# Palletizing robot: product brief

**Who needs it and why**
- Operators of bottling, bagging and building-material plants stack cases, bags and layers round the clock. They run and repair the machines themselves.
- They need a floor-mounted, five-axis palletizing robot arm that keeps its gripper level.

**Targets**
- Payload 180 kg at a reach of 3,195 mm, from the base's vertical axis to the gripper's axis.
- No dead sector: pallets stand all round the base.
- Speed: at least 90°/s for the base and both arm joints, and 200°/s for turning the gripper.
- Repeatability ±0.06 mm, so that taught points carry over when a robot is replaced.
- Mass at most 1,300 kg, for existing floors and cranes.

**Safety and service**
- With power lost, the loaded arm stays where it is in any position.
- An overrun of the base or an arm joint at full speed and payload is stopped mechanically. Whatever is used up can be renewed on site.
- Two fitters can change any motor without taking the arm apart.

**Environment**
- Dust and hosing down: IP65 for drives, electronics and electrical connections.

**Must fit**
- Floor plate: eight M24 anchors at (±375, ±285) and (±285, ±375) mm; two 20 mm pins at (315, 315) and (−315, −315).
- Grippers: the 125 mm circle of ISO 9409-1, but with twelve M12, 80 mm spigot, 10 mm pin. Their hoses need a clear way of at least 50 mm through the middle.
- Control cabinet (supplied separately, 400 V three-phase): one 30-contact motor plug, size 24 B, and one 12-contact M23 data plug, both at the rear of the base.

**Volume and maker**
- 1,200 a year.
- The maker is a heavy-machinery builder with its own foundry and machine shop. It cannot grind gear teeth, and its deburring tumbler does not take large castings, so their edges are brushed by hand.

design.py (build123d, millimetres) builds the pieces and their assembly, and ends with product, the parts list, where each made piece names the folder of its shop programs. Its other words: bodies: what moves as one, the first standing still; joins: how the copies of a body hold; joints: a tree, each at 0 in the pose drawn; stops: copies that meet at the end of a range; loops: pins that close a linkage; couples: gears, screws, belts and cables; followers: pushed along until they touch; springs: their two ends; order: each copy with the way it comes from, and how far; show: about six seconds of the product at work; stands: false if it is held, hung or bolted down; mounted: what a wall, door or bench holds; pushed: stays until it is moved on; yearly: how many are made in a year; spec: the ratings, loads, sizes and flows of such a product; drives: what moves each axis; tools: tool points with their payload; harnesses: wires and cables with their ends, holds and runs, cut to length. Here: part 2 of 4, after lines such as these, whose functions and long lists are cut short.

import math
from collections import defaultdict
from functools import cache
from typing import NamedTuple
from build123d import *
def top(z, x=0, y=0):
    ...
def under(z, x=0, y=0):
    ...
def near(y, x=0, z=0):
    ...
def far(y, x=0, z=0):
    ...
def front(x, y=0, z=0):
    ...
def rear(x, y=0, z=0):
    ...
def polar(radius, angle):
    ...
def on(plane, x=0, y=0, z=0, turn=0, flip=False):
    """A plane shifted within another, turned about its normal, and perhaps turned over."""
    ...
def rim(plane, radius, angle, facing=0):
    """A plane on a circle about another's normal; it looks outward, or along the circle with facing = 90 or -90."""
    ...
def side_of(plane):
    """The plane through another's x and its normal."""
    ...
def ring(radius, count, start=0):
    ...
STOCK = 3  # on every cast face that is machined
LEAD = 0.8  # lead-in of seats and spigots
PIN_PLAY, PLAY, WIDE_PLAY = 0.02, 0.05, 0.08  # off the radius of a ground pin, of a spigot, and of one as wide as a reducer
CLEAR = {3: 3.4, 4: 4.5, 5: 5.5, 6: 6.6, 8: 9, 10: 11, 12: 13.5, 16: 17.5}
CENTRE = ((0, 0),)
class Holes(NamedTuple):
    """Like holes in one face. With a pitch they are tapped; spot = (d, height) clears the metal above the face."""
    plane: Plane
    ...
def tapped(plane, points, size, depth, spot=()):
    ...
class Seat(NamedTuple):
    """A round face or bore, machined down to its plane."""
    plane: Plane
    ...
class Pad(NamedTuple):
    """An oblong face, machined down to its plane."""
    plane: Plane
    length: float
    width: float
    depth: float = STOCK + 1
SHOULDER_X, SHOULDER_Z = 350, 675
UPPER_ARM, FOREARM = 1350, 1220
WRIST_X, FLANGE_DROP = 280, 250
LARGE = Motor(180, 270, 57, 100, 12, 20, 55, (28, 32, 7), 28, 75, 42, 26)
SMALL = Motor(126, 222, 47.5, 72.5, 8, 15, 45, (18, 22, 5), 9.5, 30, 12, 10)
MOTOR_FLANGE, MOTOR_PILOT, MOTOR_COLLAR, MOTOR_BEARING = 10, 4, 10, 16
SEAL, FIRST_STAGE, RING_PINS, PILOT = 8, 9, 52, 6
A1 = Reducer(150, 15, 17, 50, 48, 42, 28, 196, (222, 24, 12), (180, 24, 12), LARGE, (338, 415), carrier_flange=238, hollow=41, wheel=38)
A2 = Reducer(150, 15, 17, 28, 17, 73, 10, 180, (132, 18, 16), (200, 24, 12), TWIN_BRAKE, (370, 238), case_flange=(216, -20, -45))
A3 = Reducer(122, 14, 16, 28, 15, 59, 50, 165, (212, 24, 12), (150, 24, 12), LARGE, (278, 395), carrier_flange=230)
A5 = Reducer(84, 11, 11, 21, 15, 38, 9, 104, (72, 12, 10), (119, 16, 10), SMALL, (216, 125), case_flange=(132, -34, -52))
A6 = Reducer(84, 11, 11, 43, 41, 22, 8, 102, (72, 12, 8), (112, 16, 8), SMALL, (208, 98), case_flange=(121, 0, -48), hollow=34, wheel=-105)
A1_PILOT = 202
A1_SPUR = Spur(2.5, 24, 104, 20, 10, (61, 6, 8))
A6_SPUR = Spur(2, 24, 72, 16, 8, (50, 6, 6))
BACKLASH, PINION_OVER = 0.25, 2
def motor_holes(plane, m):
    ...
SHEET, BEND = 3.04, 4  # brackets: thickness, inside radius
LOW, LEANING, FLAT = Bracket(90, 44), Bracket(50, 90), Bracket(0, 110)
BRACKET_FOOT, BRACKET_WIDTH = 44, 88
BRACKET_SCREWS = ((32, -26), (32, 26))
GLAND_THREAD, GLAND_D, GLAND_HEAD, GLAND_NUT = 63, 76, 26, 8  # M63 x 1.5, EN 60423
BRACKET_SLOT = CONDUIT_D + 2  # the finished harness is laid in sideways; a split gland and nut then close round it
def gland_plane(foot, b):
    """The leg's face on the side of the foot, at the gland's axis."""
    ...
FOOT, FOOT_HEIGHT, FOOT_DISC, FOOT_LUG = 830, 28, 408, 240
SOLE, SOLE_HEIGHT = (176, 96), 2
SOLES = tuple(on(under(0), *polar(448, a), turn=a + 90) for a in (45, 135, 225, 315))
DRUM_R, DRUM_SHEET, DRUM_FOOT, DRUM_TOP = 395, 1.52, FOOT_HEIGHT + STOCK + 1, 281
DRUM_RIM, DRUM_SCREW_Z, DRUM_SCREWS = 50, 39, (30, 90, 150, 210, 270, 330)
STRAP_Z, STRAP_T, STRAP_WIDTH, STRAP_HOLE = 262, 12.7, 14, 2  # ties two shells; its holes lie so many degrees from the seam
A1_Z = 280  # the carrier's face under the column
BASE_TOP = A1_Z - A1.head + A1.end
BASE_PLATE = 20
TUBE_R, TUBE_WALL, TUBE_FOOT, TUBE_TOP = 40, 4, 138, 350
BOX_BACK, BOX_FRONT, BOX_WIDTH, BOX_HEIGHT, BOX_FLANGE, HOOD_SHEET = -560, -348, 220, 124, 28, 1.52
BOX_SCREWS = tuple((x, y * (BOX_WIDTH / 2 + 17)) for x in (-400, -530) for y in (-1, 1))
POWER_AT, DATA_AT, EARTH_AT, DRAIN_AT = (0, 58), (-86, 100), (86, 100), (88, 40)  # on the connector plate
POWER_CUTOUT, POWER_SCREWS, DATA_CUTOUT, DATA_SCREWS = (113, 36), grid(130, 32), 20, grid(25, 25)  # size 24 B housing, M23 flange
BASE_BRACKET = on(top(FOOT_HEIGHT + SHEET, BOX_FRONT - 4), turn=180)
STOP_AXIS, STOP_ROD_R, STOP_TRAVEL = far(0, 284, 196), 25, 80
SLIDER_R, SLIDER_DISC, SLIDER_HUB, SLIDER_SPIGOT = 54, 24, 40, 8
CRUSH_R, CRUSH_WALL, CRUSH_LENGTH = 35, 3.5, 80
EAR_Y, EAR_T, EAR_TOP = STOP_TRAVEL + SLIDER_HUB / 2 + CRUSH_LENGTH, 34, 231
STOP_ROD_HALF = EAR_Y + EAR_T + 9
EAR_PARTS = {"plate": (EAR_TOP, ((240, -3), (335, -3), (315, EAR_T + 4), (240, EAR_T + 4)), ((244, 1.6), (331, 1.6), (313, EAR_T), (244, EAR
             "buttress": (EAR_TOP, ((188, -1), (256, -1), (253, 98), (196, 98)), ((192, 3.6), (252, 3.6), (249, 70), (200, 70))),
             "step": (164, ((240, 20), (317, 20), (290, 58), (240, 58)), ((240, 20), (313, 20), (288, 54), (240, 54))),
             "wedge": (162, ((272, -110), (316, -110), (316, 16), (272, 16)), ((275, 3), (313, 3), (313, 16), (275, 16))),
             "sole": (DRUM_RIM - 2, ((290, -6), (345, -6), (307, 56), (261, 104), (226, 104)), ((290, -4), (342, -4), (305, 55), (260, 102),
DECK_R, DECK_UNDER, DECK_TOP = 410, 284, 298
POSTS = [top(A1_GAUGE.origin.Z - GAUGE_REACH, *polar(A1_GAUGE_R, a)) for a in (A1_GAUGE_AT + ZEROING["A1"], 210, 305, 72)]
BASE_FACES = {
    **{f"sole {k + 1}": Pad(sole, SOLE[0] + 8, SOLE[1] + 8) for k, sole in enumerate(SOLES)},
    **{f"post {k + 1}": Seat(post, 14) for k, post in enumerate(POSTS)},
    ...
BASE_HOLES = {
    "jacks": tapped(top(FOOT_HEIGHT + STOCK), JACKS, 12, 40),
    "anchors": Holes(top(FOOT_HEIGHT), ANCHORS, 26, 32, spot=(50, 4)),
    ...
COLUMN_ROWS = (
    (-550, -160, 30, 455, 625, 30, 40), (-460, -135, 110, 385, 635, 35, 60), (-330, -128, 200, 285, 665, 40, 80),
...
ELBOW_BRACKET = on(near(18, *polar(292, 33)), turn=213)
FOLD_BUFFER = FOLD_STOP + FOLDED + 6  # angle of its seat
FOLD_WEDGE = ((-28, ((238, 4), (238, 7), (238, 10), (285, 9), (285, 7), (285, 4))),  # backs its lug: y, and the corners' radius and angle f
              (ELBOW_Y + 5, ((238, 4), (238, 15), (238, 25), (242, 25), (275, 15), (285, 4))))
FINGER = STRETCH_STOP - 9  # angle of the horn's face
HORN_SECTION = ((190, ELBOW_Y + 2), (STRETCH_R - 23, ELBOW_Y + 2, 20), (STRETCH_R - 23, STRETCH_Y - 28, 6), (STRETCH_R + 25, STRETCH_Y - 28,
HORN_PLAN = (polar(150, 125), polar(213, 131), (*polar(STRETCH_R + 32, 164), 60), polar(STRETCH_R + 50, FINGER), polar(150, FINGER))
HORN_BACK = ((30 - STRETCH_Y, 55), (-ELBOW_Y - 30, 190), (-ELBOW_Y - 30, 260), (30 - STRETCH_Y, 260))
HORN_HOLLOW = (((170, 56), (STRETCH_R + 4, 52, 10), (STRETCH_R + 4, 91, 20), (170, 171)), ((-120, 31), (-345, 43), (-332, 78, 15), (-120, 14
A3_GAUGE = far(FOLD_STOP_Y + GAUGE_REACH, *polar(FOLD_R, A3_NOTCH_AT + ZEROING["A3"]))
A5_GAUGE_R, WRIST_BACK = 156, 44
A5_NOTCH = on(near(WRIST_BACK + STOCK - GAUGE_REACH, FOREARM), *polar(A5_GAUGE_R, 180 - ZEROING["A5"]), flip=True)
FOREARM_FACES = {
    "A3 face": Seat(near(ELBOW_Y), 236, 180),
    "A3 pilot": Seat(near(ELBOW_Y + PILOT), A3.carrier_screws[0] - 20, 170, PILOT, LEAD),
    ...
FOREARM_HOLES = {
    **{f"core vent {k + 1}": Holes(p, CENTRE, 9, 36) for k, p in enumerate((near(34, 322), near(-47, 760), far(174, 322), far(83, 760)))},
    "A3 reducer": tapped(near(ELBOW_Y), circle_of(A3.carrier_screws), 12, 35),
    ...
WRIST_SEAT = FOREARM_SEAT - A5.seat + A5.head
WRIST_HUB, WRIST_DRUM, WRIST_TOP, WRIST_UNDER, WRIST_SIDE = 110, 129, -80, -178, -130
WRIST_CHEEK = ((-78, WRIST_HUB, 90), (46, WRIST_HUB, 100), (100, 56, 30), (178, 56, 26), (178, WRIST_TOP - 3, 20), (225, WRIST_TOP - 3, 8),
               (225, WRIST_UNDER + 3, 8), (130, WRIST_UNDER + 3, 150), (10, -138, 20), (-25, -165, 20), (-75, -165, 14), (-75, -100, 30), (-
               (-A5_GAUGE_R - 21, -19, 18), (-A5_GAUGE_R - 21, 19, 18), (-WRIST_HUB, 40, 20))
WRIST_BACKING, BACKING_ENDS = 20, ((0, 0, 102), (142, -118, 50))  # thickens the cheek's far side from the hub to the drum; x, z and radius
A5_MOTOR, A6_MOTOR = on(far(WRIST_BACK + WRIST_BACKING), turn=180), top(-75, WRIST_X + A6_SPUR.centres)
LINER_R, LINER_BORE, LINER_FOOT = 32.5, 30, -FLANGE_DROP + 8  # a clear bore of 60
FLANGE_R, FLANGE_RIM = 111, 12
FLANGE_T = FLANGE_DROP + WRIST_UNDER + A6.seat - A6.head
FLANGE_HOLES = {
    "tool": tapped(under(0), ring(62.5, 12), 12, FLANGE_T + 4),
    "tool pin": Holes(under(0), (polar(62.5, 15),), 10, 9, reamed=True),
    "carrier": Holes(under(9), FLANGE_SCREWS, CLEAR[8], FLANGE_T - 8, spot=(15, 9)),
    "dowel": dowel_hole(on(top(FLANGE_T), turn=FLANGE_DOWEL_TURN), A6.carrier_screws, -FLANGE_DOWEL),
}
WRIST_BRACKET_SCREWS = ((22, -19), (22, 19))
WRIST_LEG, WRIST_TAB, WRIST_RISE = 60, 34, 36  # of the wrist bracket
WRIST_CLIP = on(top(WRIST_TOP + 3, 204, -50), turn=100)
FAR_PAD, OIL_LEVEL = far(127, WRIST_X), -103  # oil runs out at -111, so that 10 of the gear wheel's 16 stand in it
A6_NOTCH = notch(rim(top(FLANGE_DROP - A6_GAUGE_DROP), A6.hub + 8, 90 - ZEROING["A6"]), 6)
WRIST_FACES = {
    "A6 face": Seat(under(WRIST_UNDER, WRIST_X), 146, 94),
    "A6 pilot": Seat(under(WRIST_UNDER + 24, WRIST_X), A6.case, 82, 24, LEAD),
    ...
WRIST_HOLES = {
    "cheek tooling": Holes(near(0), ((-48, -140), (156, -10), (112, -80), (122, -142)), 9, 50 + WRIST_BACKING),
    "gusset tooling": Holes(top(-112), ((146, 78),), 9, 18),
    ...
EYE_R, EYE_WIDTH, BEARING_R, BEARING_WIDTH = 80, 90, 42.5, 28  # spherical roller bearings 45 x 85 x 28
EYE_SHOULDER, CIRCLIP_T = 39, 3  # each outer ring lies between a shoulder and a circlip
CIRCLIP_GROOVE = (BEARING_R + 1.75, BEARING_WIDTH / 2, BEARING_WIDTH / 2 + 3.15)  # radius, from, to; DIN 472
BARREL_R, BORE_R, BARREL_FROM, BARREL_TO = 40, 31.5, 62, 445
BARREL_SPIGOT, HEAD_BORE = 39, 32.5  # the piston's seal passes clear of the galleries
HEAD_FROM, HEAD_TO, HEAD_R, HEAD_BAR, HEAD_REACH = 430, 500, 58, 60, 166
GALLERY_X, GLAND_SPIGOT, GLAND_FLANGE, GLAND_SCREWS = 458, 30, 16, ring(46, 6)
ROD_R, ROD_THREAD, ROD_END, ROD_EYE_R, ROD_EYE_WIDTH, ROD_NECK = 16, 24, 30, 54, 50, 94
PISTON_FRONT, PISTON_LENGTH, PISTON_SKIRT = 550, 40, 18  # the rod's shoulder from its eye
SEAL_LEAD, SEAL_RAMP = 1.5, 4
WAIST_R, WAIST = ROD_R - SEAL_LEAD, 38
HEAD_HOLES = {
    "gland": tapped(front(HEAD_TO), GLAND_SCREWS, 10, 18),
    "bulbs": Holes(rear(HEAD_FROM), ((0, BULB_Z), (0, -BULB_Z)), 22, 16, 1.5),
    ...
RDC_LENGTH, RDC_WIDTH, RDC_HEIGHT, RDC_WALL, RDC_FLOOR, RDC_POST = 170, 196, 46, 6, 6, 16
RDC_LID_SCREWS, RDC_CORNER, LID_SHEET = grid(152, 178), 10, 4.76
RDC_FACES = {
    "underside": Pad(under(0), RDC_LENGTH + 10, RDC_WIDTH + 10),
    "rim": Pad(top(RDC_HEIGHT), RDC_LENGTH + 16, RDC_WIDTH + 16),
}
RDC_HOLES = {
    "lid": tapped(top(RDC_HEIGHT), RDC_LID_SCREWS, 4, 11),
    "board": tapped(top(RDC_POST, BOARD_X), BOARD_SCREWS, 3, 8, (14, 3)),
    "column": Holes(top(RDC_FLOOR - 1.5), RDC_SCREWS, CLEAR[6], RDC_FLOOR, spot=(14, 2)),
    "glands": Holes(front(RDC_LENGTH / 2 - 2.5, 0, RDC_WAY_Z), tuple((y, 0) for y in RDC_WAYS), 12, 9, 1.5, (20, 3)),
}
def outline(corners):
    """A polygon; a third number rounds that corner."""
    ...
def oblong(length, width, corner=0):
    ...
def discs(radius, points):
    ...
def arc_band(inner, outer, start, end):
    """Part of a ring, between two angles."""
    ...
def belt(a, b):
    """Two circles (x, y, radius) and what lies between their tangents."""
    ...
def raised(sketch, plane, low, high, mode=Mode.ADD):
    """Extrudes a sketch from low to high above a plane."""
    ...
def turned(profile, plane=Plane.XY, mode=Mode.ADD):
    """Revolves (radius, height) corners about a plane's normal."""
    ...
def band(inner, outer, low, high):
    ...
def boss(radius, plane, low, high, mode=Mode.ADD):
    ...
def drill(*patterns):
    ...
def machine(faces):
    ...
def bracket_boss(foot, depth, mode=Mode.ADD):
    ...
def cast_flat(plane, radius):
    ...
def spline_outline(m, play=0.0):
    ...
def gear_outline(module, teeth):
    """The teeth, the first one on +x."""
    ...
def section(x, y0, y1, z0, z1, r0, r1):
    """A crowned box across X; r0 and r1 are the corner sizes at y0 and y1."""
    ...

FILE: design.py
def even(rows, count=36):
    """Rows at even steps, on curves that pass through the given ones and never overshoot them."""
    steps = [math.hypot(b[0] - a[0], 1.5 * max(abs(v - u) for u, v in zip(a[1:5], b[1:5]))) for a, b in zip(rows, rows[1:])]
    rates = [[(v - u) / h for u, v in zip(a, b)] for a, b, h in zip(rows, rows[1:], steps)]
    slopes = [rates[0], *([2 * p * q / (p + q) if p * q > 0 else 0 for p, q in zip(a, b)] for a, b in zip(rates, rates[1:])), rates[-1]]
    out = []
    for i in range(count):
        s, k = i * sum(steps) / (count - 1), 0
        while k < len(steps) - 1 and s > steps[k]:
            s, k = s - steps[k], k + 1
        t, h = s / steps[k], steps[k]
        out.append([(1 + 2 * t) * (1 - t) ** 2 * a + t * (1 - t) ** 2 * h * p + t * t * (3 - 2 * t) * b + t * t * (t - 1) * h * q
                    for a, b, p, q in zip(rows[k], rows[k + 1], slopes[k], slopes[k + 1])])
    return out


@cache
def body(rows, wall=0, start=None, end=None):
    """A smooth solid through rows. start, end: (depth, y0, y1 at the tip) closes that end as a barrel about Y. With wall: the room inside."""
    def slope(k, i):
        a, b = rows[max(k - 1, 0)], rows[min(k + 1, len(rows) - 1)]
        return (b[i] - a[i]) / (b[0] - a[0])

    def barrel(row, tip, way):
        x, y0, y1, z0, z1, *corners = row
        z, half = (z0 + z1) / 2, (z1 - z0) / 2
        return [(x + way * (tip[0] - wall) * s, y0 + (tip[1] + wall - y0) * s, y1 + (tip[2] - wall - y1) * s, z - half * c, z + half * c, *corners)
                for c, s in (polar(1, a) for a in range(12, 85, 12))]

    laid = [(r[0], *(r[i] + wall * math.hypot(1, slope(k, i)) * (1 if i % 2 else -1) for i in range(1, 5)), r[5] - wall / 2, r[6] - wall / 2) for k, r in enumerate(rows)]
    laid = (barrel(laid[0], start, -1)[::-1] if start else []) + laid + (barrel(laid[-1], end, 1) if end else [])
    return Solid.make_loft([section(*r) for r in even(laid)])


# ---------------------------------------------------------------- castings
@cache
def base_skin():
    half, deck = FOOT / 2, FOOT_HEIGHT + STOCK
    with BuildPart() as p:
        with BuildSketch(top(SOLE_HEIGHT)):
            Circle(FOOT_DISC)
            with PolarLocations(0, 4):
                add(outline([(200, 200), (330, FOOT_LUG - 90), (half, FOOT_LUG, 50), (half, 330, 40), (330, half, 40), (FOOT_LUG, half, 50), (FOOT_LUG - 90, 330)]))
            with Locations((-half + 40, 0)):
                RectangleRounded(80, BOX_WIDTH + 2 * BOX_FLANGE + 4, 8)
        extrude(amount=deck - SOLE_HEIGHT, taper=2)
        for sole in SOLES:
            extrude(on(sole, z=-SOLE_HEIGHT) * oblong(*SOLE, 20), SOLE_HEIGHT + STOCK, taper=10)
        turned([(370, deck - 1), (DRUM_R + 1, deck - 1), (DRUM_R + 0.5, DRUM_RIM), (380, DRUM_RIM, 4), (378, deck, 5), (370, deck)])  # rim for the drum
        raised(oblong(120, BOX_WIDTH + 2 * BOX_FLANGE + 24), top(deck, -380), 0, DRUM_RIM, Mode.SUBTRACT)
        turned([(0, deck - 5), (344, deck - 5), (344, deck), (332, deck, 14), (222, BASE_TOP - 12, 30), (212, BASE_TOP + PILOT + STOCK),
                (A1.case - STOCK, BASE_TOP + PILOT + STOCK), (A1.case - STOCK - 1, BASE_TOP + STOCK), (163, BASE_TOP + STOCK), (160, BASE_TOP - 4),
                (60, BASE_TOP - 4), (56, BASE_TOP - 2), (0, BASE_TOP - 2)])  # cone
        x, _, z = STOP_AXIS.origin
        for side in (-1, 1):
            for height, *plans in EAR_PARTS.values():
                loft([top(level) * outline([(u, side * (EAR_Y + v), 4) for u, v in plan]) for level, plan in zip((deck - 2, height), plans)])
        loft([top(deck - 2, x + 10) * oblong(28, 2 * EAR_Y + 12), top(z - SLIDER_R - 6, x + 10) * oblong(24, 2 * EAR_Y + 6)])  # web between the stop's ears
        for post in POSTS:
            turned([(0, STOCK), (11, STOCK), (16, deck - 2 - post.origin.Z), (0, deck - 2 - post.origin.Z)], post)
    return p.part


@cache
def base_core():
    with BuildPart() as p:
        ceiling = BASE_TOP - BASE_PLATE - STOCK
        turned([(0, -30), (320, -30), (320, 22, 20), (208, ceiling, 14), (168, ceiling), (160, BASE_TOP - 18), (62, BASE_TOP - 18),
                (54, TUBE_FOOT - 8), (TUBE_R - 8, TUBE_FOOT - 8), (TUBE_R - 8, BASE_TOP + 20), (0, BASE_TOP + 20)])
        raised(oblong(150, 84, 30), rear(-215, 0, 78), 0, 128)  # cable window
    return p.part


def make_base_frame():
    with BuildPart() as p:
        add(base_skin())
        add(base_core(), mode=Mode.SUBTRACT)
        machine(BASE_FACES)
        drill(*BASE_HOLES.values())
    return p.part


def column_bead():
    with BuildPart() as p:
        raised(outline(BEAD), near(0), 0, 200)
        raised(outline(BEAD_PLAN), top(0), 0, COLUMN_TOP, Mode.INTERSECT)
    return p.part


@cache
def column_skin():
    with BuildPart() as p:
        add(body(COLUMN_ROWS, 0, COLUMN_TAIL))
        boss(700, top(DECK_UNDER + 6), -200, 0, Mode.SUBTRACT)
        boss(700, top(COLUMN_TOP), 0, 50, Mode.SUBTRACT)  # a flat to lie on while the deck is machined
        turned([(0, 0), (SWING_R, 0, 12), (SWING_R, 300), (0, 300)], CHEEK, Mode.SUBTRACT)  # room for the upper arm's foot
        turned([(0, 0), (180, 0, 20), (180, 120), (0, 120)], SWING_BAY, Mode.SUBTRACT)
        raised(outline(RIM_RAMP), RIM_PLANE, -140, 90, Mode.SUBTRACT)  # the rim round that room runs out into the cheek at the top
        raised(outline([polar(280, -69), polar(400, -69), polar(400, -55), polar(280, -55)]), CHEEK, 1, 120, Mode.SUBTRACT)  # and ends blunt below
        turned([(0, A1_Z - STOCK), (242, A1_Z - STOCK), (245, DECK_UNDER), (DECK_R, DECK_UNDER, 4), (DECK_R, DECK_TOP, 6),
                (252, DECK_TOP, 22), (238, FLOOR_TOP, 16), (62, FLOOR_TOP), (60, FLOOR_TOP + 4), (0, FLOOR_TOP + 4)])  # deck
        for x, y in COLUMN_HOLES["eyebolts"].points:
            turned([(0, -1), (24, -1), (20, 3), (0, 3)], under(DECK_UNDER, x, y))
        raised(outline([(-362, -116, 20), (-160, -116), (-160, 215), (-270, 208, 60), (-362, 150, 30)]), top(DECK_TOP), -4, 26)  # plinth under the tail
        turned(band(0, 172, -10, STOCK), CHEEK)
        boss(42, near(PIVOT_FACE, PIVOT_X, PIVOT_Z), -40, STOCK)
        add(column_bead())
        turned([(0, 0), (20, 0), (24, -72), (0, -72)], TAIL_EYEBOLT)
        raised(oblong(110, 146, 16), on(RDC_PLANE, 10), -62, STOCK)
        raised(outline([polar(250, 46), (*polar(292, 36), 30), (*polar(292, 20), 6), polar(250, 19)]), CHEEK, -43, -2)  # guard rib
        raised(oblong(12, 30, 4), rim(on(CHEEK, z=-18), 284, 30), 0, 12, Mode.SUBTRACT)  # and the slot in it
        raised(oblong(44, 14, 5), on(CHEEK, *polar(262, -17), turn=-17), -8, 1, Mode.SUBTRACT)  # slot in the cheek's rim
        for name, radius, depth in (("buffer", 24, 30), ("breather", 24, 22)):
            cast_flat(COLUMN_HOLES[name].plane, radius + 1)
            boss(radius, COLUMN_HOLES[name].plane, -depth, 0)
        raised(arc_band(249, SWING_R + 7, *A2_STOP), CHEEK, -10, 54)
        bracket_boss(DECK_BRACKET, 8)
        bracket_boss(TAIL_BRACKET, 62)
    return p.part


@cache
def column_core():
    x0, x1, y0, y1 = TOP_WINDOW
    with BuildPart() as p:
        add(body(COLUMN_ROWS[:-3], COLUMN_WALL, COLUMN_TAIL))  # the nose stays thick: it freezes last and feeds the hub
        turned([(0, 0), (700, 0), (700, DECK_TOP + 2), (250, DECK_TOP + 2, 20), (236, FLOOR_TOP, 14), (62, FLOOR_TOP),
                (60, FLOOR_TOP + 4), (0, FLOOR_TOP + 4)], mode=Mode.SUBTRACT)
        boss(700, top(COLUMN_TOP - COLUMN_WALL), 0, 50, Mode.SUBTRACT)
        back = CHEEK_Y - CHEEK_BACK - STOCK
        turned([(0, back), (152, back), (205, -25), (SWING_R + COLUMN_WALL + 1, -15, 20), (SWING_R + COLUMN_WALL + 1, 300), (0, 300)], CHEEK, Mode.SUBTRACT)
        turned([(0, -COLUMN_WALL), (180 + COLUMN_WALL, -COLUMN_WALL, 29), (180 + COLUMN_WALL, 120), (0, 120)], SWING_BAY, Mode.SUBTRACT)
        raised(outline([(-60, 742), (100, 785, 100), (235, 900), (210, 960), (-60, 830)]), near(CHEEK_Y), -30, 120, Mode.SUBTRACT)  # backs the rim where it runs out
        raised(arc_band(190, SWING_R + 14, A2_STOP[0] + 14, A2_STOP[1] + 14), CHEEK, -30, 0, Mode.SUBTRACT)  # backs the A2 stop
        raised(arc_band(268, SWING_R - 9, A2_STOP[0] + 6, A2_STOP[1] - 8), CHEEK, -35, 34)  # which is hollow
        raised(outline([(-135, 620), (-70, 730, 60), (40, 752, 200), (235, 752, 90), (300, 620), (300, 820), (-135, 820)]), front(x1), -18, 16, Mode.SUBTRACT)  # rim of the window
        raised(oblong(180, 180, 30), A2_MOTOR, -20, STOCK, Mode.SUBTRACT)
        raised(outline([(200, 330), (235, 372, 40), (310, 372), (310, 290), (200, 290)]), near(-60), -62, 0, Mode.SUBTRACT)  # blends the cheek's foot into the deck
        raised(oblong(176, 176, 18), A1_MOTOR, -50, STOCK, Mode.SUBTRACT)
        turned([(0, 0), (74, 0), (68, -25), (37, -42, 20), (34, -100, 40), (20, -130, 40), (20, -165, 20), (50, -200), (56, -240), (0, -240)],
               near(PIVOT_FACE, PIVOT_X, PIVOT_Z), Mode.SUBTRACT)  # the pivot's boss stands in both walls
        raised(outline([(-560, 500), (-440, 545, 100), (-130, 600, 200), (70, 560), (70, 830), (-560, 700)]), near(y0), 0, 60, Mode.SUBTRACT)  # backs the bead
        raised(outline([(x1 - 30, y0 - 20), (x1 - 30, 0), (x1 + 14, 0), (x1 + 30, -48, 30), (60, -48), (60, y0 - 20)]), top(630), 0, 210, Mode.SUBTRACT)  # and the window's corner
        boss(22, COLUMN_HOLES["buffer"].plane, -32, 0, Mode.SUBTRACT)
        boss(18, TAIL_EYEBOLT, -46, 0, Mode.SUBTRACT)
        turned([(0, 0), (15, 0), (18, -34), (0, -34)], A2_GAUGE, Mode.SUBTRACT)
        bracket_boss(FLOOR_BRACKET, 50, Mode.SUBTRACT)
        bracket_boss(TRUNK_BRACKET, 36, Mode.SUBTRACT)
        window = ((x0, y0 + 26, 10), (x0 + 26, y0, 10), (x1, y0, 24), (x1, y1, 45), (-215, y1, 10), (x0, 110, 10))
        raised(outline(window), top(560), 0, 290)  # over the A1 motor
        with BuildSketch(far(150, SIDE_WINDOW[0], SHOULDER_Z)):
            SlotOverall(2 * SIDE_WINDOW[1] + 30, 2 * SIDE_WINDOW[2] + 10)
        extrude(amount=165)
        boss(52, rear(-340, 40, 388), 0, 165)  # the harness leaves under the tail
        turned([(0, A1_Z - 30), (A1_PILOT - STOCK, A1_Z - 30), (A1_PILOT - STOCK, CHAMBER_TOP, 8), (TUBE_R + 4, CHAMBER_TOP),
                (TUBE_R + 4, FLOOR_TOP + 30), (0, FLOOR_TOP + 30)])  # gear chamber
        boss(38, A1_MOTOR, -40, 20)
        for place in (*motor_holes(A1_MOTOR, LARGE).places(), *COLUMN_HOLES["floor"].places()):  # no thread breaks into the oil
            boss(15, place, -31, -10, Mode.SUBTRACT)
        turned([(0, 30), (A2.hub - STOCK, 30), (A2.hub - STOCK, STOCK - PILOT), (118, STOCK - PILOT), (115, -PILOT - 2), (40, -PILOT - 2), (40, -70), (0, -70)], CHEEK)
    return p.part


def make_rotating_column():
    with BuildPart() as p:
        add(column_skin())
        add(column_core(), mode=Mode.SUBTRACT)
        machine(COLUMN_FACES)
        drill(*COLUMN_HOLES.values())
    return p.part


@cache
def arm_skin():
    with BuildPart() as p:
        add(body(ARM_ROWS, 0, None, ARM_HEAD))
        add(body(RIDGE_ROWS))
        boss(400, near(RIDGE_FLAT, 600), 0, 20, Mode.SUBTRACT)  # a flat to lie on while the seats are machined
        turned([(0, HUB_Y + STOCK), (HUB_R, HUB_Y + STOCK), (HUB_R, -45, 120), (190, -190), (0, -190)], far(0))
        raised(outline(HEEL_ROOT), near(0), 30, HEEL_FILLET + 4 - BOWL_Y)
        turned([(0, HEAD_SKIRT), (186, HEAD_SKIRT, 5), (184, -125), (0, -125)], far(0, UPPER_ARM))
        turned([(0, -45), (66, -45), (62, STOCK, 3), (0, STOCK)], near(HEEL_FACE, 0, HEEL_Z))
        for pad in ARM_PADS:
            raised(oblong(*ARM_PAD, 6), pad, -30, STOCK)
        raised(outline([polar(230, -68), (*polar(275, -98), 200), (*polar(294, FRONT_STOP), 4), polar(230, FRONT_STOP)]), near(-5), -24, 24)  # A2 stop rib
        raised(outline([polar(230, 2), (*polar(288, 30), 80), (*polar(294, REAR_STOP), 4), polar(230, REAR_STOP)]), near(-5), -24, 24)  # rear stop rib
        turned([(0, -58), (19, -58), (11, 0, 8), (0, 0)], rim(near(-122), 264, -144))  # nose under the bowl
        lug = ARM_HOLES["A3 buffer"].plane
        raised(outline([(-27, 0, 4), (-27, -28, 20), (116, -98), (140, -78), (125, 145), (112, 160), (42, 50, 100), (40, 0, 12)]), side_of(lug), -27, 27)  # carries the buffer for stretched A3
        raised(outline([(174, 132), (200, 132), (FOLD_R + 26, 60, 30), (FOLD_R + 26, -FOLD_STOP_Y, 6), (FOLD_R - 26, -FOLD_STOP_Y, 6), (FOLD_R - 26, 40, 8), (174, 48)]),
               Plane((UPPER_ARM, 0, 0), x_dir=rim(near(0), 0, FOLD_STOP).z_dir, z_dir=rim(near(0), 0, FOLD_STOP, -90).z_dir), 0, STOP_LUG + 16)  # stop for folded A3
        raised(outline([polar(176, FOLD_STOP), polar(176, FOLD_STOP + 34), (*polar(FOLD_R + 22, FOLD_STOP + 2), 20), (*polar(FOLD_R + 28, FOLD_STOP - 16), 20), polar(176, 52), polar(176, 80)]), near(0, UPPER_ARM), 46, 100)  # its rib
        for place in ARM_HOLES["foot"].places():
            raised(oblong(26, 26, 11), place, -18, 0)
    return p.part


def arm_arch():
    """The opening of the foot, which leaves a fillet between the heel and the bowl's rim."""
    with BuildPart() as p:
        raised(outline(ARCH), near(BOWL_Y), 0, 235)
        fillet([e for e in p.faces().sort_by(Axis.Y)[-1].edges() if e.center().X > -80 and 0 < e.center().Z < 300], HEEL_FILLET)
    return p.part

@cache
def arm_core():
    radius, x, z, end = HEAD_WINDOW
    with BuildPart() as p:
        add(body(ARM_ROWS[2:], ARM_WALL))
        turned([(0, CUP_BACK), (212, CUP_BACK, 14), (178, -194), (0, -194)], far(0))  # bowl
        turned([(0, 60), (HUB_R + 2, 60), (HUB_R + 2, -62, 20), (215, CUP_BACK, 20), (0, CUP_BACK)], far(0), Mode.SUBTRACT)
        boss(188, far(0, UPPER_ARM), HEAD_FLOOR - STOCK, 0, Mode.SUBTRACT)
        raised(oblong(170, 420), far(0, UPPER_ARM), HEAD_FLOOR - STOCK, 0, Mode.SUBTRACT)
        raised(outline(HEEL_BACKING), near(CUP_BACK), -2, CUP_BACK - BALANCER_Y, Mode.SUBTRACT)
        add(arm_arch())
        raised(outline(FOOT_LIP), top(-250), 0, 146)
        boss(56, near(HEEL_FACE, 0, HEEL_Z), -HEEL_PIN - 22, 20, Mode.SUBTRACT)
        raised(oblong(120, 100), near(HEEL_FACE, 0, HEEL_Z + 45), -HEEL_PIN - 22, 20, Mode.SUBTRACT)
        raised(outline([(50, 234), (186, 197, 8), (200, 245), (200, 310), (50, 310)]), near(BALANCER_Y), -62, 62, Mode.SUBTRACT)  # thickens the fork's root
        boss(HEEL_R - STOCK, near(HEEL_FACE, 0, HEEL_Z), -HEEL_PIN, 30)
        raised(outline([(-130, 330), (-130, 110), (6, 110), (150, 270), (150, 330)]), near(BALANCER_Y), -HEEL_SLOT / 2, HEEL_SLOT / 2)
        loft([rim(near(BALANCER_Y, 0, HEEL_Z), s, 34) * outline(ring(r, 8, 22.5)) for s, r in BELLOWS_ROOM], ruled=True)
        raised(outline([(-90, -170), (-270, -170), (-165, -125, 60), (-132, -40, 60), (-132, 40, 60), (-175, 170), (-90, 170)]), front(UPPER_ARM - STRETCH_R), -10, 26, Mode.SUBTRACT)  # rib under the A3 buffer
        raised(oblong(26, 70, 12), ARM_PADS[0], -27, 0, Mode.SUBTRACT)  # behind the pad's threads
        boss(BRIDGE_R, ARM_BRIDGE, -BRIDGE_SPAN / 2 - BRIDGE_R, BRIDGE_SPAN / 2 + BRIDGE_R, Mode.SUBTRACT)
        for side in (-1, 1):
            boss(BRIDGE_R - 3, rim(on(ARM_BRIDGE, z=side * BRIDGE_SPAN / 2), 0, 0), -180, 180, Mode.SUBTRACT)
        raised(belt((UPPER_ARM, 0, radius), (x, z, end)), near(HEAD_FLOOR - STOCK), 0, 195)
        turned([(0, 10), (130, 10), (126, -6, 4), (80, -6, 4), (76, -11, 3), (0, -11)], near(HEAD_FLOOR, UPPER_ARM))
        bracket_boss(HEAD_BRACKET, 18, Mode.SUBTRACT)
        turned([(0, HUB_Y + STOCK), (225, HUB_Y + STOCK), (223, ARM_SEAT + STOCK), (A2.case - STOCK, ARM_SEAT + STOCK), (A2.case - STOCK, ARM_SEAT - 9),
                (A2.case + 3, ARM_SEAT - 12), (A2.case + 3, CUP_FLOOR, 6), (0, CUP_FLOOR)], far(0))  # cup for the A2 reducer
        turned([(0, HEAD_SKIRT + 25), (174, HEAD_SKIRT + 25), (171, HEAD_SEAT + PILOT + STOCK), (A3.case - STOCK, HEAD_SEAT + PILOT + STOCK),
                (A3.case - STOCK, HEAD_SEAT + STOCK), (136, HEAD_SEAT + STOCK), (133, HEAD_SEAT - 2), (0, HEAD_SEAT - 2)], far(0, UPPER_ARM))
    return p.part


def make_upper_arm():
    with BuildPart() as p:
        add(arm_skin())
        add(arm_core(), mode=Mode.SUBTRACT)
        machine(ARM_FACES)
        drill(*ARM_HOLES.values())
    return p.part


def stretch_horn():
    """The stop for stretched A3: a hollow wedge that grows out of the forearm's root and hooks round the path of the other stop."""
    with BuildPart() as p:
        turned(HORN_SECTION, far(0))
        raised(outline(HORN_PLAN), near(0), -200, 200, Mode.INTERSECT)
        raised(outline(HORN_BACK), rim(near(0), 0, FINGER), 0, 400, Mode.SUBTRACT)
    return p.part


def horn_hollow():
    with BuildPart() as p:
        turned(HORN_HOLLOW[0], far(0))
        raised(outline(HORN_HOLLOW[1]), near(0), -200, 0, Mode.INTERSECT)
    return p.part


@cache
def forearm_skin():
    with BuildPart() as p:
        add(body(FOREARM_ROWS, 0, FOREARM_ROOT, FOREARM_END))
        boss(300, near(FOREARM_END[1] + 1, FOREARM), 0, 20, Mode.SUBTRACT)  # a flat to lie on while the far side is machined
        turned([(0, STOCK), (A3.carrier_flange, STOCK), (A3.carrier_flange, -38, 20), (185, -75), (0, -75)], near(ELBOW_Y))
        for lug in FOREARM_LUGS:
            turned([(0, 0), (LUG_R, 0, 4), (LUG_R + 2, -50, 25), (LUG_R + 20, -76), (LUG_R + 3, -85), (0, -85)], lug)  # blended into the back
        turned([(0, 0), (11, 0), (16, -14), (0, -14)], A5_NOTCH)
        for vent in (h for name, h in FOREARM_HOLES.items() if "vent" in name):
            turned([(0, 0), (8, 0), (16, 8), (0, 8)], vent.plane, Mode.SUBTRACT)
        for pad in FOREARM_PADS:
            raised(oblong(36, 36, 9), pad, -22, 2)
        for clip in FOREARM_CLIPS:
            boss(11, clip, -22, 1.8)
        boss(15, EARTH_BOSS, -22, 2)
        bracket_boss(ELBOW_BRACKET, 45)
        raised(outline([polar(200, FINGER - 10), polar(STRETCH_R + 23, FINGER - 2), (*polar(STRETCH_R + 21, FINGER + 6), 40), polar(205, 226)]), near(ELBOW_Y), ELBOW_Y - A3_GAUGE.origin.Y, -3)  # braces the horn and carries the cartridge
        add(stretch_horn())
        lug = FOREARM_HOLES["A3 buffer"].plane
        raised(outline([(23, 0), (23, -STOP_LUG, 8), (-48, -STOP_LUG), (-48, 40), (-39, 40), (-32, 0, 10)]), side_of(lug), -26, 26)  # carries the buffer for folded A3
        loft([near(y) * outline([polar(r, FOLD_BUFFER + a) for r, a in plan]) for y, plan in FOLD_WEDGE])
        raised(outline([polar(205, FOLD_BUFFER - 42), (*polar(294, FOLD_BUFFER - 9), 60), (*polar(296, FOLD_BUFFER + 11), 30), polar(205, FOLD_BUFFER + 50), polar(170, FOLD_BUFFER)]), near(ELBOW_Y), -33, -3)  # its rib
        for angle in (FOLD_BUFFER - 7, FOLD_BUFFER + 14):  # and the gussets behind that
            raised(outline([(-ELBOW_Y - 20, 190), (-ELBOW_Y - 20, 276), (-ELBOW_Y - 32, 276), (-135, 190)]), side_of(rim(near(0), 0, angle)), -10, 10)
    return p.part


@cache
def forearm_core():
    wrist = far(0, FOREARM)
    with BuildPart() as p:
        add(body(FOREARM_ROWS, FOREARM_WALL, FOREARM_ROOT, FOREARM_END))
        add(horn_hollow())
        boss(140, near(ELBOW_Y), -50, -25)  # the cutter runs out round the motor's pad
        turned([(0, 0), (226, 0), (226, -47), (195, -47), (180, -28), (130, -28), (122, -38 - STOCK), (0, -38 - STOCK)], near(ELBOW_Y), Mode.SUBTRACT)
        turned([(0, 20), (153, 20), (153, FOREARM_WEB, 10), (0, FOREARM_WEB)], wrist, Mode.SUBTRACT)
        raised(oblong(190, 320), wrist, FOREARM_WEB, 20, Mode.SUBTRACT)
        for place in FOREARM_HOLES["A5 oil"].places():
            boss(23, place, -40, 30, Mode.SUBTRACT)
        for lug in FOREARM_LUGS:
            turned([(0, -42), (27, -42, 12), (30, -105), (0, -105)], lug)
        boss(MOTOR_WINDOW, far(150), 0, 95)
        raised(belt(*FOREARM_WINDOW), near(FOREARM_WEB - 8), 0, 75)
        pilot = A3.carrier_screws[0] - 20 - STOCK
        turned([(0, 25), (pilot, 25), (pilot, -10, 3), (40, -10), (40, -60), (0, -60)], near(ELBOW_Y))
        for place in FOREARM_HOLES["motor"].places():
            boss(15, place, -32, -10, Mode.SUBTRACT)
        turned([(0, 15), (143, 15), (139, FOREARM_SEAT + STOCK), (A5.case - STOCK, FOREARM_SEAT + STOCK), (A5.case - STOCK, FOREARM_CUP, 3), (0, FOREARM_CUP)], wrist)
        for x, z in FOREARM_PLUGS:  # oil bays
            raised(belt((0.6 * x, 0.6 * z, 12), (x, z, 9)), near(FOREARM_CUP, FOREARM), -13, -1)
    return p.part


def make_forearm():
    with BuildPart() as p:
        add(forearm_skin())
        add(forearm_core(), mode=Mode.SUBTRACT)
        machine(FOREARM_FACES)
        drill(*FOREARM_HOLES.values())
    return p.part


@cache
def wrist_skin():
    axis, face, back = top(0, WRIST_X), WRIST_SEAT - PILOT, WRIST_BACK
    with BuildPart() as p:
        with BuildSketch(near(back + STOCK)):
            add(outline(WRIST_CHEEK))
        extrude(amount=back + STOCK - face - 1)
        fillet(p.faces().filter_by(Axis.Y).edges(), 5)
        raised(belt(*BACKING_ENDS), near(back + STOCK), -WRIST_BACKING, 10)
        fillet(p.faces().sort_by(Axis.Y)[-1].edges(), 5)
        boss(104, near(face), -10, STOCK)
        turned([(0, WRIST_UNDER - STOCK), (WRIST_DRUM, WRIST_UNDER - STOCK), (WRIST_DRUM - 1, WRIST_TOP, 6), (0, WRIST_TOP)], axis)
        raised(belt((0, 0, 120), (62, 0, 79)), axis, WRIST_UNDER - STOCK, WRIST_TOP - 8)  # bulge round the pinion
        loft([on(A6_MOTOR, -24, 0, -56) * oblong(130, 100, 40), on(A6_MOTOR, z=-18) * oblong(132, 132, 18), on(A6_MOTOR, z=STOCK) * oblong(132, 132, 18)], ruled=True)
        raised(oblong(116, 78, 8), near(WRIST_SIDE, 260, -126), -34, STOCK)
        raised(outline([(46, 60), (250, 122), (250, 60)]), top(-128), 0, 14)  # gusset
        boss(11, WRIST_CLIP, -10, 1.8)
        raised(oblong(38, 92, 6), on(FAR_PAD, 0, 134), -14, STOCK)
    return p.part


@cache
def wrist_core():
    with BuildPart() as p:
        turned([(0, WRIST_UNDER - 25), (A6.case - STOCK, WRIST_UNDER - 25), (A6.case - STOCK, WRIST_TOP - 17, 6), (LINER_R + 4, WRIST_TOP - 17),
                (LINER_R + 4, WRIST_TOP + 25), (0, WRIST_TOP + 25)], top(0, WRIST_X))
        turned([(0, -66), (31, -66, 6), (31, 20), (0, 20)], A6_MOTOR)
        for place in (*motor_holes(A6_MOTOR, SMALL).places(), on(WRIST_CLIP, z=2)):
            boss(10, place, -27.5, -10, Mode.SUBTRACT)
        turned([(0, 25), (A5.hub - STOCK, 25), (A5.hub - STOCK, STOCK), (62, STOCK), (58, -8, 4), (28, -8), (28, -80), (0, -80)], near(WRIST_SEAT))
    return p.part


def make_wrist_housing():
    with BuildPart() as p:
        add(wrist_skin())
        add(wrist_core(), mode=Mode.SUBTRACT)
        machine(WRIST_FACES)
        drill(*WRIST_HOLES.values())
    return p.part


@cache
def converter_casting():
    high = RDC_HEIGHT + 2
    with BuildPart() as p:
        with BuildSketch(top(high)):
            RectangleRounded(RDC_LENGTH, RDC_WIDTH, RDC_CORNER)
        extrude(amount=-high - 2, taper=1.5)
        with BuildSketch(top(high)) as room:
            Rectangle(RDC_LENGTH - 2 * RDC_WALL, RDC_WIDTH - 2 * RDC_WALL)
            with Locations(*RDC_LID_SCREWS):
                Circle(8, mode=Mode.SUBTRACT)
            fillet(room.vertices(), 4)
        extrude(amount=RDC_FLOOR - high, taper=1.5, mode=Mode.SUBTRACT)
        fillet(p.edges().filter_by_position(Axis.Z, RDC_FLOOR - 0.1, RDC_FLOOR + 0.1), 2.5)
        for place in RDC_HOLES["board"].places():
            turned([(0, 2), (4.5, 2), (5, RDC_FLOOR - RDC_POST, 2.5), (8, RDC_FLOOR - RDC_POST), (0, RDC_FLOOR - RDC_POST - 1)], place)
    return p.part


def make_converter_box():
    with BuildPart() as p:
        add(converter_casting())
        machine(RDC_FACES)
        drill(*RDC_HOLES.values())
    return p.part


# ---------------------------------------------------------------- turned pieces: (radius, z) from the low end up
def stepped(*steps, inside=False):
    """A wall of (radius, from, to) steps, with a lead-in at both ends."""
    lead = LEAD if inside else -LEAD
    corners = [(r, z) for r, *ends in steps for z in ends]
    (r0, z0), (r1, z1) = corners[0], corners[-1]
    return [(r0 + lead, z0), (r0, z0 + LEAD), *corners[1:-1], (r1, z1 - LEAD), (r1 + lead, z1)]


def bored(*steps):
    return stepped(*steps, inside=True)


class Round(NamedTuple):
    outside: list
    inside: list = ()

    @property
    def profile(self):
        return [*self.outside, *reversed(self.inside or [(0, self.outside[0][1]), (0, self.outside[-1][1])])]


PRESS, TUBE_PRESS = 0.025, 0.035  # on the radius of a bearing and of a tube; retaining compound makes the tubes' seats oil-tight
CABLE_TUBE = Round(stepped((TUBE_R + TUBE_PRESS, 0, 24), (TUBE_R, 26, TUBE_TOP - TUBE_FOOT)), bored((TUBE_R - TUBE_WALL, 0, TUBE_TOP - TUBE_FOOT)))
LINER_LENGTH = WRIST_TOP + 1 - LINER_FOOT
LINER = Round(stepped((LINER_R + TUBE_PRESS, 0, 10), (LINER_R, 12, LINER_LENGTH)), bored((LINER_BORE, 0, LINER_LENGTH)))
TOOL_FLANGE = Round(stepped((FLANGE_R, 0, FLANGE_RIM), (A6.hub + 8, FLANGE_RIM, FLANGE_T + 5)),
                    bored((40, 0, 6), (LINER_BORE, 6, 8), (LINER_R, 8, FLANGE_T), (A6.hub, FLANGE_T, FLANGE_T + 5)))
BARREL = Round(stepped((BARREL_R, BARREL_FROM, HEAD_FROM - 1), (BARREL_SPIGOT - PIN_PLAY, HEAD_FROM - 1, BARREL_TO)),
               [(BORE_R + LEAD, BARREL_FROM), (BORE_R, BARREL_FROM + LEAD), (BORE_R, BARREL_TO - SEAL_RAMP), (BORE_R + SEAL_LEAD, BARREL_TO)])
BARREL_VENT = tapped(near(-BARREL_R, 0, 91), CENTRE, 5, 11)  # the room behind the piston breathes downward through a filter
EYE = Round(stepped((EYE_R, -EYE_WIDTH / 2, EYE_WIDTH / 2)), bored((EYE_SHOULDER, -EYE_WIDTH / 2, -BEARING_WIDTH / 2), (BEARING_R - PRESS, -BEARING_WIDTH / 2, EYE_WIDTH / 2)))
EYE_SOCKET = Seat(front(BARREL_FROM), BARREL_R + 0.15, 0, EYE_R - BARREL_FROM + 1)
ROD_GLAND = Round(stepped((HEAD_BORE - PLAY, -GLAND_SPIGOT, 0), (HEAD_R, 0, GLAND_FLANGE)), bored((ROD_R + 0.2, -GLAND_SPIGOT, GLAND_FLANGE)))
GUIDE = 1.5  # section of the guide rings
ROD_GUIDE, ROD_SEAL, WIPER = (ROD_R + GUIDE, -26, -16.3), (ROD_R + 5, -6, 2), (ROD_R + 4, 9, 13)  # closed grooves in the gland; the seal's to ISO 5597
GLAND_GROOVE = (HEAD_BORE - 2.3, -14, -9.85)  # radius, from, to; for a cord of 3
GLAND_HOLES = Holes(top(GLAND_FLANGE), GLAND_SCREWS, CLEAR[10], GLAND_FLANGE + 1)
PISTON = Round(stepped((BORE_R - 0.25, -PISTON_LENGTH, PISTON_SKIRT)),
               [*bored((ROD_THREAD / 2, -PISTON_LENGTH, 0), (ROD_R + PLAY, 0, PISTON_SKIRT))[:-2], (ROD_R + PLAY, PISTON_SKIRT - SEAL_RAMP), (ROD_R + SEAL_LEAD, PISTON_SKIRT)])
PISTON_GROOVE, PISTON_GUIDES = (BORE_R - 5, -17, -9), ((BORE_R - GUIDE, -34, -24.3), (BORE_R - GUIDE, -2, 7.7))
PISTON_HOLES = Holes(under(-PISTON_LENGTH), ring(20, 2), 6, 7)  # for a face spanner: 220 N m keep the shoulder shut
ROD_BODY = PISTON_FRONT - ROD_NECK
ROD = Round(stepped((ROD_THREAD / 2, -ROD_END, 0), (WAIST_R, 0), (ROD_R, SEAL_RAMP, ROD_BODY - WAIST - SEAL_RAMP), (WAIST_R, ROD_BODY - WAIST, ROD_BODY),
                    (ROD_THREAD / 2, ROD_BODY, ROD_BODY + ROD_END)))
ROD_RELIEFS = ((10.4, -5, 0), (10.4, ROD_BODY, ROD_BODY + 5))
ROD_GROOVE = (ROD_R - 2.3, 7, 11.15)  # its O-ring seals the thread, in the piston's skirt
ROD_FLATS = {name: Pad(side(y, 0, ROD_BODY - WAIST + 11), 40, 18, 3) for name, side, y in (("first flat", near, -12), ("second flat", far, 12))}  # 24 across
ROD_EYE_THREAD = Holes(rear(-ROD_NECK), CENTRE, ROD_THREAD, ROD_END + 4, 2)
SLEEVE_LENGTH = PIVOT_FACE - BALANCER_Y - BEARING_WIDTH / 2
PIVOT_LENGTH, PIVOT_HEAD = BEARING_WIDTH + SLEEVE_LENGTH + PIVOT_DEPTH - 1, 33
PIVOT_PIN = Round(stepped((PIN_R - PIN_PLAY, -PIVOT_LENGTH, 0), (HEEL_R, 0, PIVOT_HEAD)), bored((7, -PIVOT_LENGTH, PIVOT_HEAD - 12), (10.5, PIVOT_HEAD - 12, PIVOT_HEAD)))
# The sleeve's collar runs in the eye's shoulder: it lets the cylinder align itself by 0.7 degrees, and keeps it from rolling further.
PIVOT_SLEEVE = Round(stepped((EYE_SHOULDER - 0.6, 0, 8), (HEEL_R, 8, SLEEVE_LENGTH)), bored((PIN_R + 0.1, 0, SLEEVE_LENGTH)))
# The heel pin's cap sets it on the arm; a screw through it draws the cup in the far cheek up, which clamps the inner ring on the pin's shoulder.
HEEL_SHOULDER, HEEL_END, HEEL_SCREW_SEAT = HEEL_FACE - BALANCER_Y + BEARING_WIDTH / 2, -166, -8
HEEL_BOLT = Round(stepped((PIN_R - PIN_PLAY, HEEL_END, HEEL_SHOULDER), (HEEL_R - PIN_PLAY, HEEL_SHOULDER, 0), (HEEL_CAP, 0, HEEL_CAP_T)),
                  bored((CLEAR[16] / 2, HEEL_END, HEEL_SCREW_SEAT), (13, HEEL_SCREW_SEAT, HEEL_CAP_T)))
CUP_MOUTH, CUP_END, CUP_RETREAT = HEEL_SHOULDER - BEARING_WIDTH, 10 - HEEL_PIN, 11.8  # it lies back in its hole while the eye goes in
HEEL_CUP = Round(stepped((HEEL_R - PIN_PLAY, CUP_END, CUP_MOUTH)), bored((8, CUP_END, HEEL_END - 1), (PIN_R, HEEL_END - 1, CUP_MOUTH)))
STOP_ROD = Round(stepped((STOP_ROD_R, -STOP_ROD_HALF, STOP_ROD_HALF)))
STOP_GROOVES = tuple((STOP_ROD_R - 1.5, *sorted(side * (STOP_ROD_HALF - z) for z in (5, 7.15))) for side in (-1, 1))  # DIN 471
CRUSH_BORE, SLIDER_END = CRUSH_R - CRUSH_WALL, SLIDER_HUB / 2 + SLIDER_SPIGOT
SLIDER = Round(stepped((CRUSH_BORE + PRESS, -SLIDER_END, -SLIDER_HUB / 2), (CRUSH_R, -SLIDER_HUB / 2, -SLIDER_DISC / 2), (SLIDER_R, -SLIDER_DISC / 2, SLIDER_DISC / 2),
                       (CRUSH_R, SLIDER_DISC / 2, SLIDER_HUB / 2), (CRUSH_BORE + PRESS, SLIDER_HUB / 2, SLIDER_END)), bored((STOP_ROD_R + 0.1, -SLIDER_END, SLIDER_END)))
CRUSH_TUBE = Round(stepped((CRUSH_R, 0, CRUSH_LENGTH)), bored((CRUSH_BORE, 0, CRUSH_LENGTH)))
CRUSH_GROOVE = (CRUSH_R - 0.5, CRUSH_LENGTH - 16, CRUSH_LENGTH - 10)  # starts the first fold, and so takes the peak off the blow
HEEL_HOLES = Holes(top(HEEL_CAP_T), HEEL_SCREWS, CLEAR[8], HEEL_CAP_T + 1)
WASHER_T = 4


def pinion_blank(spur, m):
    tip, teeth, length = spur.module * (spur.pinion / 2 + 1), spur.width + PINION_OVER, m.stub - MOTOR_COLLAR + 1
    return Round(stepped((tip, 0, teeth), (tip - 2.25 * spur.module - 1.5, teeth, length)), bored((m.spline[0] / 2, 0, length)))


def wheel_blank(spur, r):
    tip = spur.module * (spur.wheel / 2 + 1)
    return Round(stepped((tip, 0, spur.width)), bored((r.sun, 0, spur.web), (tip - 6 * spur.module, spur.web, spur.width)))


def wheel_holes(spur):
    return Holes(top(spur.web), ring(*spur.screws[:2]), CLEAR[spur.screws[2]], spur.web + 1)


def washer_blank(m):
    return Round(stepped((m.spline[1] / 2 + 5, -WASHER_T, 0)), bored((4.5, -WASHER_T, 0)))


def round_piece(blank, grooves=(), holes=(), inner_grooves=()):
    with BuildPart() as p:
        turned(blank.profile)
        for radius, low, high in grooves:
            turned(band(radius, radius + 5.5, low, high), mode=Mode.SUBTRACT)
        for radius, low, high in inner_grooves:
            boss(radius, Plane.XY, low, high, Mode.SUBTRACT)
        if holes:
            drill(*holes)
    return p.part


def make_cable_tube():
    return round_piece(CABLE_TUBE)


def make_wrist_liner():
    return round_piece(LINER)


def make_tool_flange():
    return round_piece(TOOL_FLANGE, holes=[*FLANGE_HOLES.values(), A6_NOTCH])


def make_barrel():
    return round_piece(BARREL, holes=[BARREL_VENT])


def make_rod_gland():
    return round_piece(ROD_GLAND, [GLAND_GROOVE], [GLAND_HOLES], [ROD_GUIDE, ROD_SEAL, WIPER])


def make_piston():
    return round_piece(PISTON, [PISTON_GROOVE, *PISTON_GUIDES], [PISTON_HOLES])


def make_piston_rod():
    with BuildPart() as p:
        add(round_piece(ROD, [*ROD_RELIEFS, ROD_GROOVE]))
        machine(ROD_FLATS)
    return p.part


def make_pivot_pin():
    return round_piece(PIVOT_PIN)


def make_pivot_sleeve():
    return round_piece(PIVOT_SLEEVE)


def make_heel_pin():
    return round_piece(HEEL_BOLT, holes=[HEEL_HOLES])


def make_heel_cup():
    return round_piece(HEEL_CUP)


def make_stop_rod():
    return round_piece(STOP_ROD, STOP_GROOVES)


def make_stop_slider():
    return round_piece(SLIDER)


def make_crush_tube():
    return round_piece(CRUSH_TUBE, [CRUSH_GROOVE])


def make_a1_pinion_washer():
    return round_piece(washer_blank(LARGE))


def make_a6_pinion_washer():
    return round_piece(washer_blank(SMALL))


def cut_teeth(module, teeth, width):
    with BuildSketch() as gaps:
        Circle(module * (teeth / 2 + 3))
        add(gear_outline(module, teeth), mode=Mode.SUBTRACT)
    raised(gaps.sketch, Plane.XY, -1, width + 1, Mode.SUBTRACT)


def pinion(spur, m):
    with BuildPart() as p:
        turned(pinion_blank(spur, m).profile)
        cut_teeth(spur.module, spur.pinion, spur.width + PINION_OVER)
        raised(outline(spline_outline(m)), Plane.XY, -1, m.stub, Mode.SUBTRACT)
    return p.part


def gear_wheel(spur, r):
    with BuildPart() as p:
        turned(wheel_blank(spur, r).profile)
        drill(wheel_holes(spur))
        cut_teeth(spur.module, spur.wheel, spur.width)
    return p.part


def make_a1_pinion():
    return pinion(A1_SPUR, LARGE)


def make_a6_pinion():
    return pinion(A6_SPUR, SMALL)


def make_a1_gear_wheel():
    return gear_wheel(A1_SPUR, A1)


def make_a6_gear_wheel():
    return gear_wheel(A6_SPUR, A6)


def make_cylinder_eye():
    with BuildPart() as p:
        turned(EYE.profile)
        turned(band(0, *CIRCLIP_GROOVE), mode=Mode.SUBTRACT)
        machine({"socket": EYE_SOCKET})
    return p.part


# ---------------------------------------------------------------- milled pieces
HEAD_FACES = {
    "barrel seat": Seat(rear(BARREL_TO), BARREL_SPIGOT, 0, BARREL_TO - HEAD_FROM, LEAD),
    "bore": Seat(front(BARREL_TO - 1), HEAD_BORE, 0, HEAD_TO - BARREL_TO + 1, SEAL_LEAD),
}


def head_outline():
    with BuildSketch() as s:
        Circle(HEAD_R)
        Rectangle(HEAD_BAR, 2 * HEAD_REACH)
        fillet(s.vertices(), 14)
    return s.sketch


def rod_eye_outline():
    with BuildSketch() as s:
        Circle(ROD_EYE_R)
        Rectangle(ROD_NECK, ROD_EYE_WIDTH, align=(Align.MAX, Align.CENTER))
        fillet(s.vertices().group_by(Axis.X)[1], 16)
        fillet(s.vertices().group_by(Axis.X)[0], 4)
    return s.sketch


def make_cylinder_head():
    with BuildPart() as p:
        raised(head_outline(), front(0), HEAD_FROM, HEAD_TO)
        machine(HEAD_FACES)
        drill(*HEAD_HOLES.values())
    return p.part


ROD_EYE_BORE = Seat(top(-BEARING_WIDTH / 2), BEARING_R - PRESS, 0, (ROD_EYE_WIDTH + BEARING_WIDTH) / 2, LEAD)
ROD_EYE_SHOULDER = Seat(top(-ROD_EYE_WIDTH / 2 - 1), EYE_SHOULDER, 0, ROD_EYE_WIDTH + 1)


def make_rod_eye():
    with BuildPart() as p:
        raised(rod_eye_outline(), Plane.XY, -ROD_EYE_WIDTH / 2, ROD_EYE_WIDTH / 2)
        machine({"shoulder": ROD_EYE_SHOULDER, "bore": ROD_EYE_BORE})
        turned(band(0, *CIRCLIP_GROOVE), mode=Mode.SUBTRACT)
        drill(ROD_EYE_THREAD)
    return p.part


# ---------------------------------------------------------------- sheet pieces
def pierce(plane, points, d, thickness):
    raised(discs(d / 2, points), plane, -thickness - 0.5, 0.5, Mode.SUBTRACT)


def bracket(b):
    half, gland = BRACKET_WIDTH / 2, gland_plane(Plane.XY, b)
    with BuildPart() as p:
        raised(outline([(0, -half), (BRACKET_FOOT, -half, 6), (BRACKET_FOOT, half, 6), (0, half)]), Plane.XY, 0, SHEET)
        if b.angle:
            revolve(p.faces().sort_by(Axis.X)[0], Axis((0, 0, SHEET + BEND), (0, 1, 0)), b.angle)
        with BuildSketch(gland):
            Circle(half)
            Rectangle(BRACKET_WIDTH, b.leg, align=(Align.CENTER, Align.MAX))
            Rectangle(BRACKET_SLOT, half, align=(Align.CENTER, Align.MIN), mode=Mode.SUBTRACT)
            Circle(GLAND_THREAD / 2 + 0.25, mode=Mode.SUBTRACT)
        extrude(amount=-SHEET)
        pierce(top(SHEET), BRACKET_SCREWS, CLEAR[8], SHEET)
    return p.part


def make_low_bracket():
    return bracket(LOW)


def make_leaning_bracket():
    return bracket(LEANING)


def make_flat_bracket():
    return bracket(FLAT)


WRIST_FOOT = ((0, -WRIST_RISE), (38, -WRIST_RISE, 12), (38, WRIST_RISE, 12), (0, WRIST_RISE))
WRIST_LEG_OUTLINE = ((0, -WRIST_RISE), (10, -WRIST_RISE), (WRIST_LEG, 10), (WRIST_LEG, WRIST_RISE + 4), (14, WRIST_RISE + 4), (14, WRIST_RISE), (0, WRIST_RISE))
WRIST_TAB_HOLE = (18, 47)  # from the second bend, from the first
WRIST_TAB_PLANE = Plane((WRIST_TAB_HOLE[0], WRIST_RISE + 4 + BEND + SHEET, SHEET + BEND + WRIST_TAB_HOLE[1]), x_dir=(-1, 0, 0), z_dir=(0, 1, 0))

def make_wrist_bracket():
    root, crest = SHEET + BEND, WRIST_RISE + 4
    with BuildPart() as p:
        raised(outline(WRIST_FOOT), Plane.XY, 0, SHEET)
        revolve(p.faces().sort_by(Axis.X)[0], Axis((0, 0, root), (0, 1, 0)), 90)
        raised(outline(WRIST_LEG_OUTLINE), Plane((-BEND, 0, root), x_dir=(0, 0, 1), z_dir=(-1, 0, 0)), 0, SHEET)
        revolve(p.faces().sort_by(Axis.Y)[-1], Axis((0, crest, 0), (0, 0, -1)), 90)
        raised(outline([(0, 14), (WRIST_TAB, 14, 6), (WRIST_TAB, WRIST_LEG, 6), (0, WRIST_LEG)]), near(crest + root, 0, root), 0, SHEET)
        pierce(top(SHEET), WRIST_BRACKET_SCREWS, CLEAR[8], SHEET)
        pierce(WRIST_TAB_PLANE, CENTRE, CLEAR[8], SHEET)
    return p.part


CONNECTOR_FACE = rear(BOX_BACK, 0, FOOT_HEIGHT)
PLATE_HALF, FLANGE_HALF = BOX_WIDTH / 2 - HOOD_SHEET - 0.5, BOX_WIDTH / 2 + BOX_FLANGE
PLATE_ROOT, PLATE_RISE = BOX_BACK + SHEET + BEND, BOX_HEIGHT - HOOD_SHEET - 0.5
PLATE_FLOOR = ((PLATE_ROOT, -PLATE_HALF), (PLATE_ROOT + 8, -PLATE_HALF), (PLATE_ROOT + 8, -FLANGE_HALF, 4), (BOX_FRONT, -FLANGE_HALF, 4),
               (BOX_FRONT, FLANGE_HALF, 4), (PLATE_ROOT + 8, FLANGE_HALF, 4), (PLATE_ROOT + 8, PLATE_HALF), (PLATE_ROOT, PLATE_HALF))
PLATE_HOLES = {CLEAR[4]: [(POWER_AT[0] + x, POWER_AT[1] + y) for x, y in POWER_SCREWS], CLEAR[3]: [(DATA_AT[0] + x, DATA_AT[1] + y) for x, y in DATA_SCREWS],
               DATA_CUTOUT: [DATA_AT], CLEAR[8]: [EARTH_AT], 18.5: [DRAIN_AT]}  # by diameter


def make_connector_plate():
    floor, root = top(FOOT_HEIGHT + SHEET), SHEET + BEND
    with BuildPart() as p:
        raised(outline(PLATE_FLOOR), floor, -SHEET, 0)
        revolve(p.faces().sort_by(Axis.X)[0], Axis((PLATE_ROOT, 0, FOOT_HEIGHT + root), (0, 1, 0)), 90)
        raised(outline([(-PLATE_HALF, root), (PLATE_HALF, root), (PLATE_HALF, PLATE_RISE, 4), (-PLATE_HALF, PLATE_RISE, 4)]), CONNECTOR_FACE, -SHEET, 0)
        raised(oblong(*POWER_CUTOUT, 3), on(CONNECTOR_FACE, *POWER_AT), -SHEET, 0, Mode.SUBTRACT)
        for d, points in PLATE_HOLES.items():
            pierce(CONNECTOR_FACE, points, d, SHEET)
        pierce(floor, BOX_SCREWS, CLEAR[6], SHEET)
        pierce(BASE_BRACKET, BRACKET_SCREWS, CLEAR[8], SHEET)
    return p.part


HOOD_BEND = 2


def make_junction_hood():
    t, low, high, side = HOOD_SHEET, FOOT_HEIGHT + SHEET, FOOT_HEIGHT + BOX_HEIGHT, BOX_WIDTH / 2
    half = [(side - t, high - t, HOOD_BEND), (side - t, low, HOOD_BEND + t), (FLANGE_HALF, low), (FLANGE_HALF, low + t), (side, low + t, HOOD_BEND), (side, high, HOOD_BEND + t)]
    with BuildPart() as p:
        raised(outline(half + [(-y, *rest) for y, *rest in reversed(half)]), front(0), BOX_BACK, BOX_FRONT)
        pierce(top(low + t), BOX_SCREWS, 7, t)
    return p.part


DRUM_NOTCH = ((BOX_WIDTH / 2 + 2, BOX_HEIGHT + 2), (FLANGE_HALF + 3, 14))  # half width and height, round the junction box


STRAP_R = DRUM_R - DRUM_SHEET - 0.05
STRAP_HOLES = [tapped(rim(top(STRAP_T / 2), STRAP_R, side * STRAP_HOLE), CENTRE, 6, STRAP_WIDTH + 3) for side in (-1, 1)]


def sector(profile, start, end):
    revolve(Plane((0, 0, 0), x_dir=polar(1, start), z_dir=polar(1, start - 90)) * outline(profile), Axis.Z, end - start)


def shell_screws(start, end):
    """Angles and heights: one at each seam, then those in the base's rim."""
    return [(start + STRAP_HOLE, STRAP_Z), (end - STRAP_HOLE, STRAP_Z), *((a + k, DRUM_SCREW_Z) for k in (0, 360) for a in DRUM_SCREWS if start < a + k < end)]
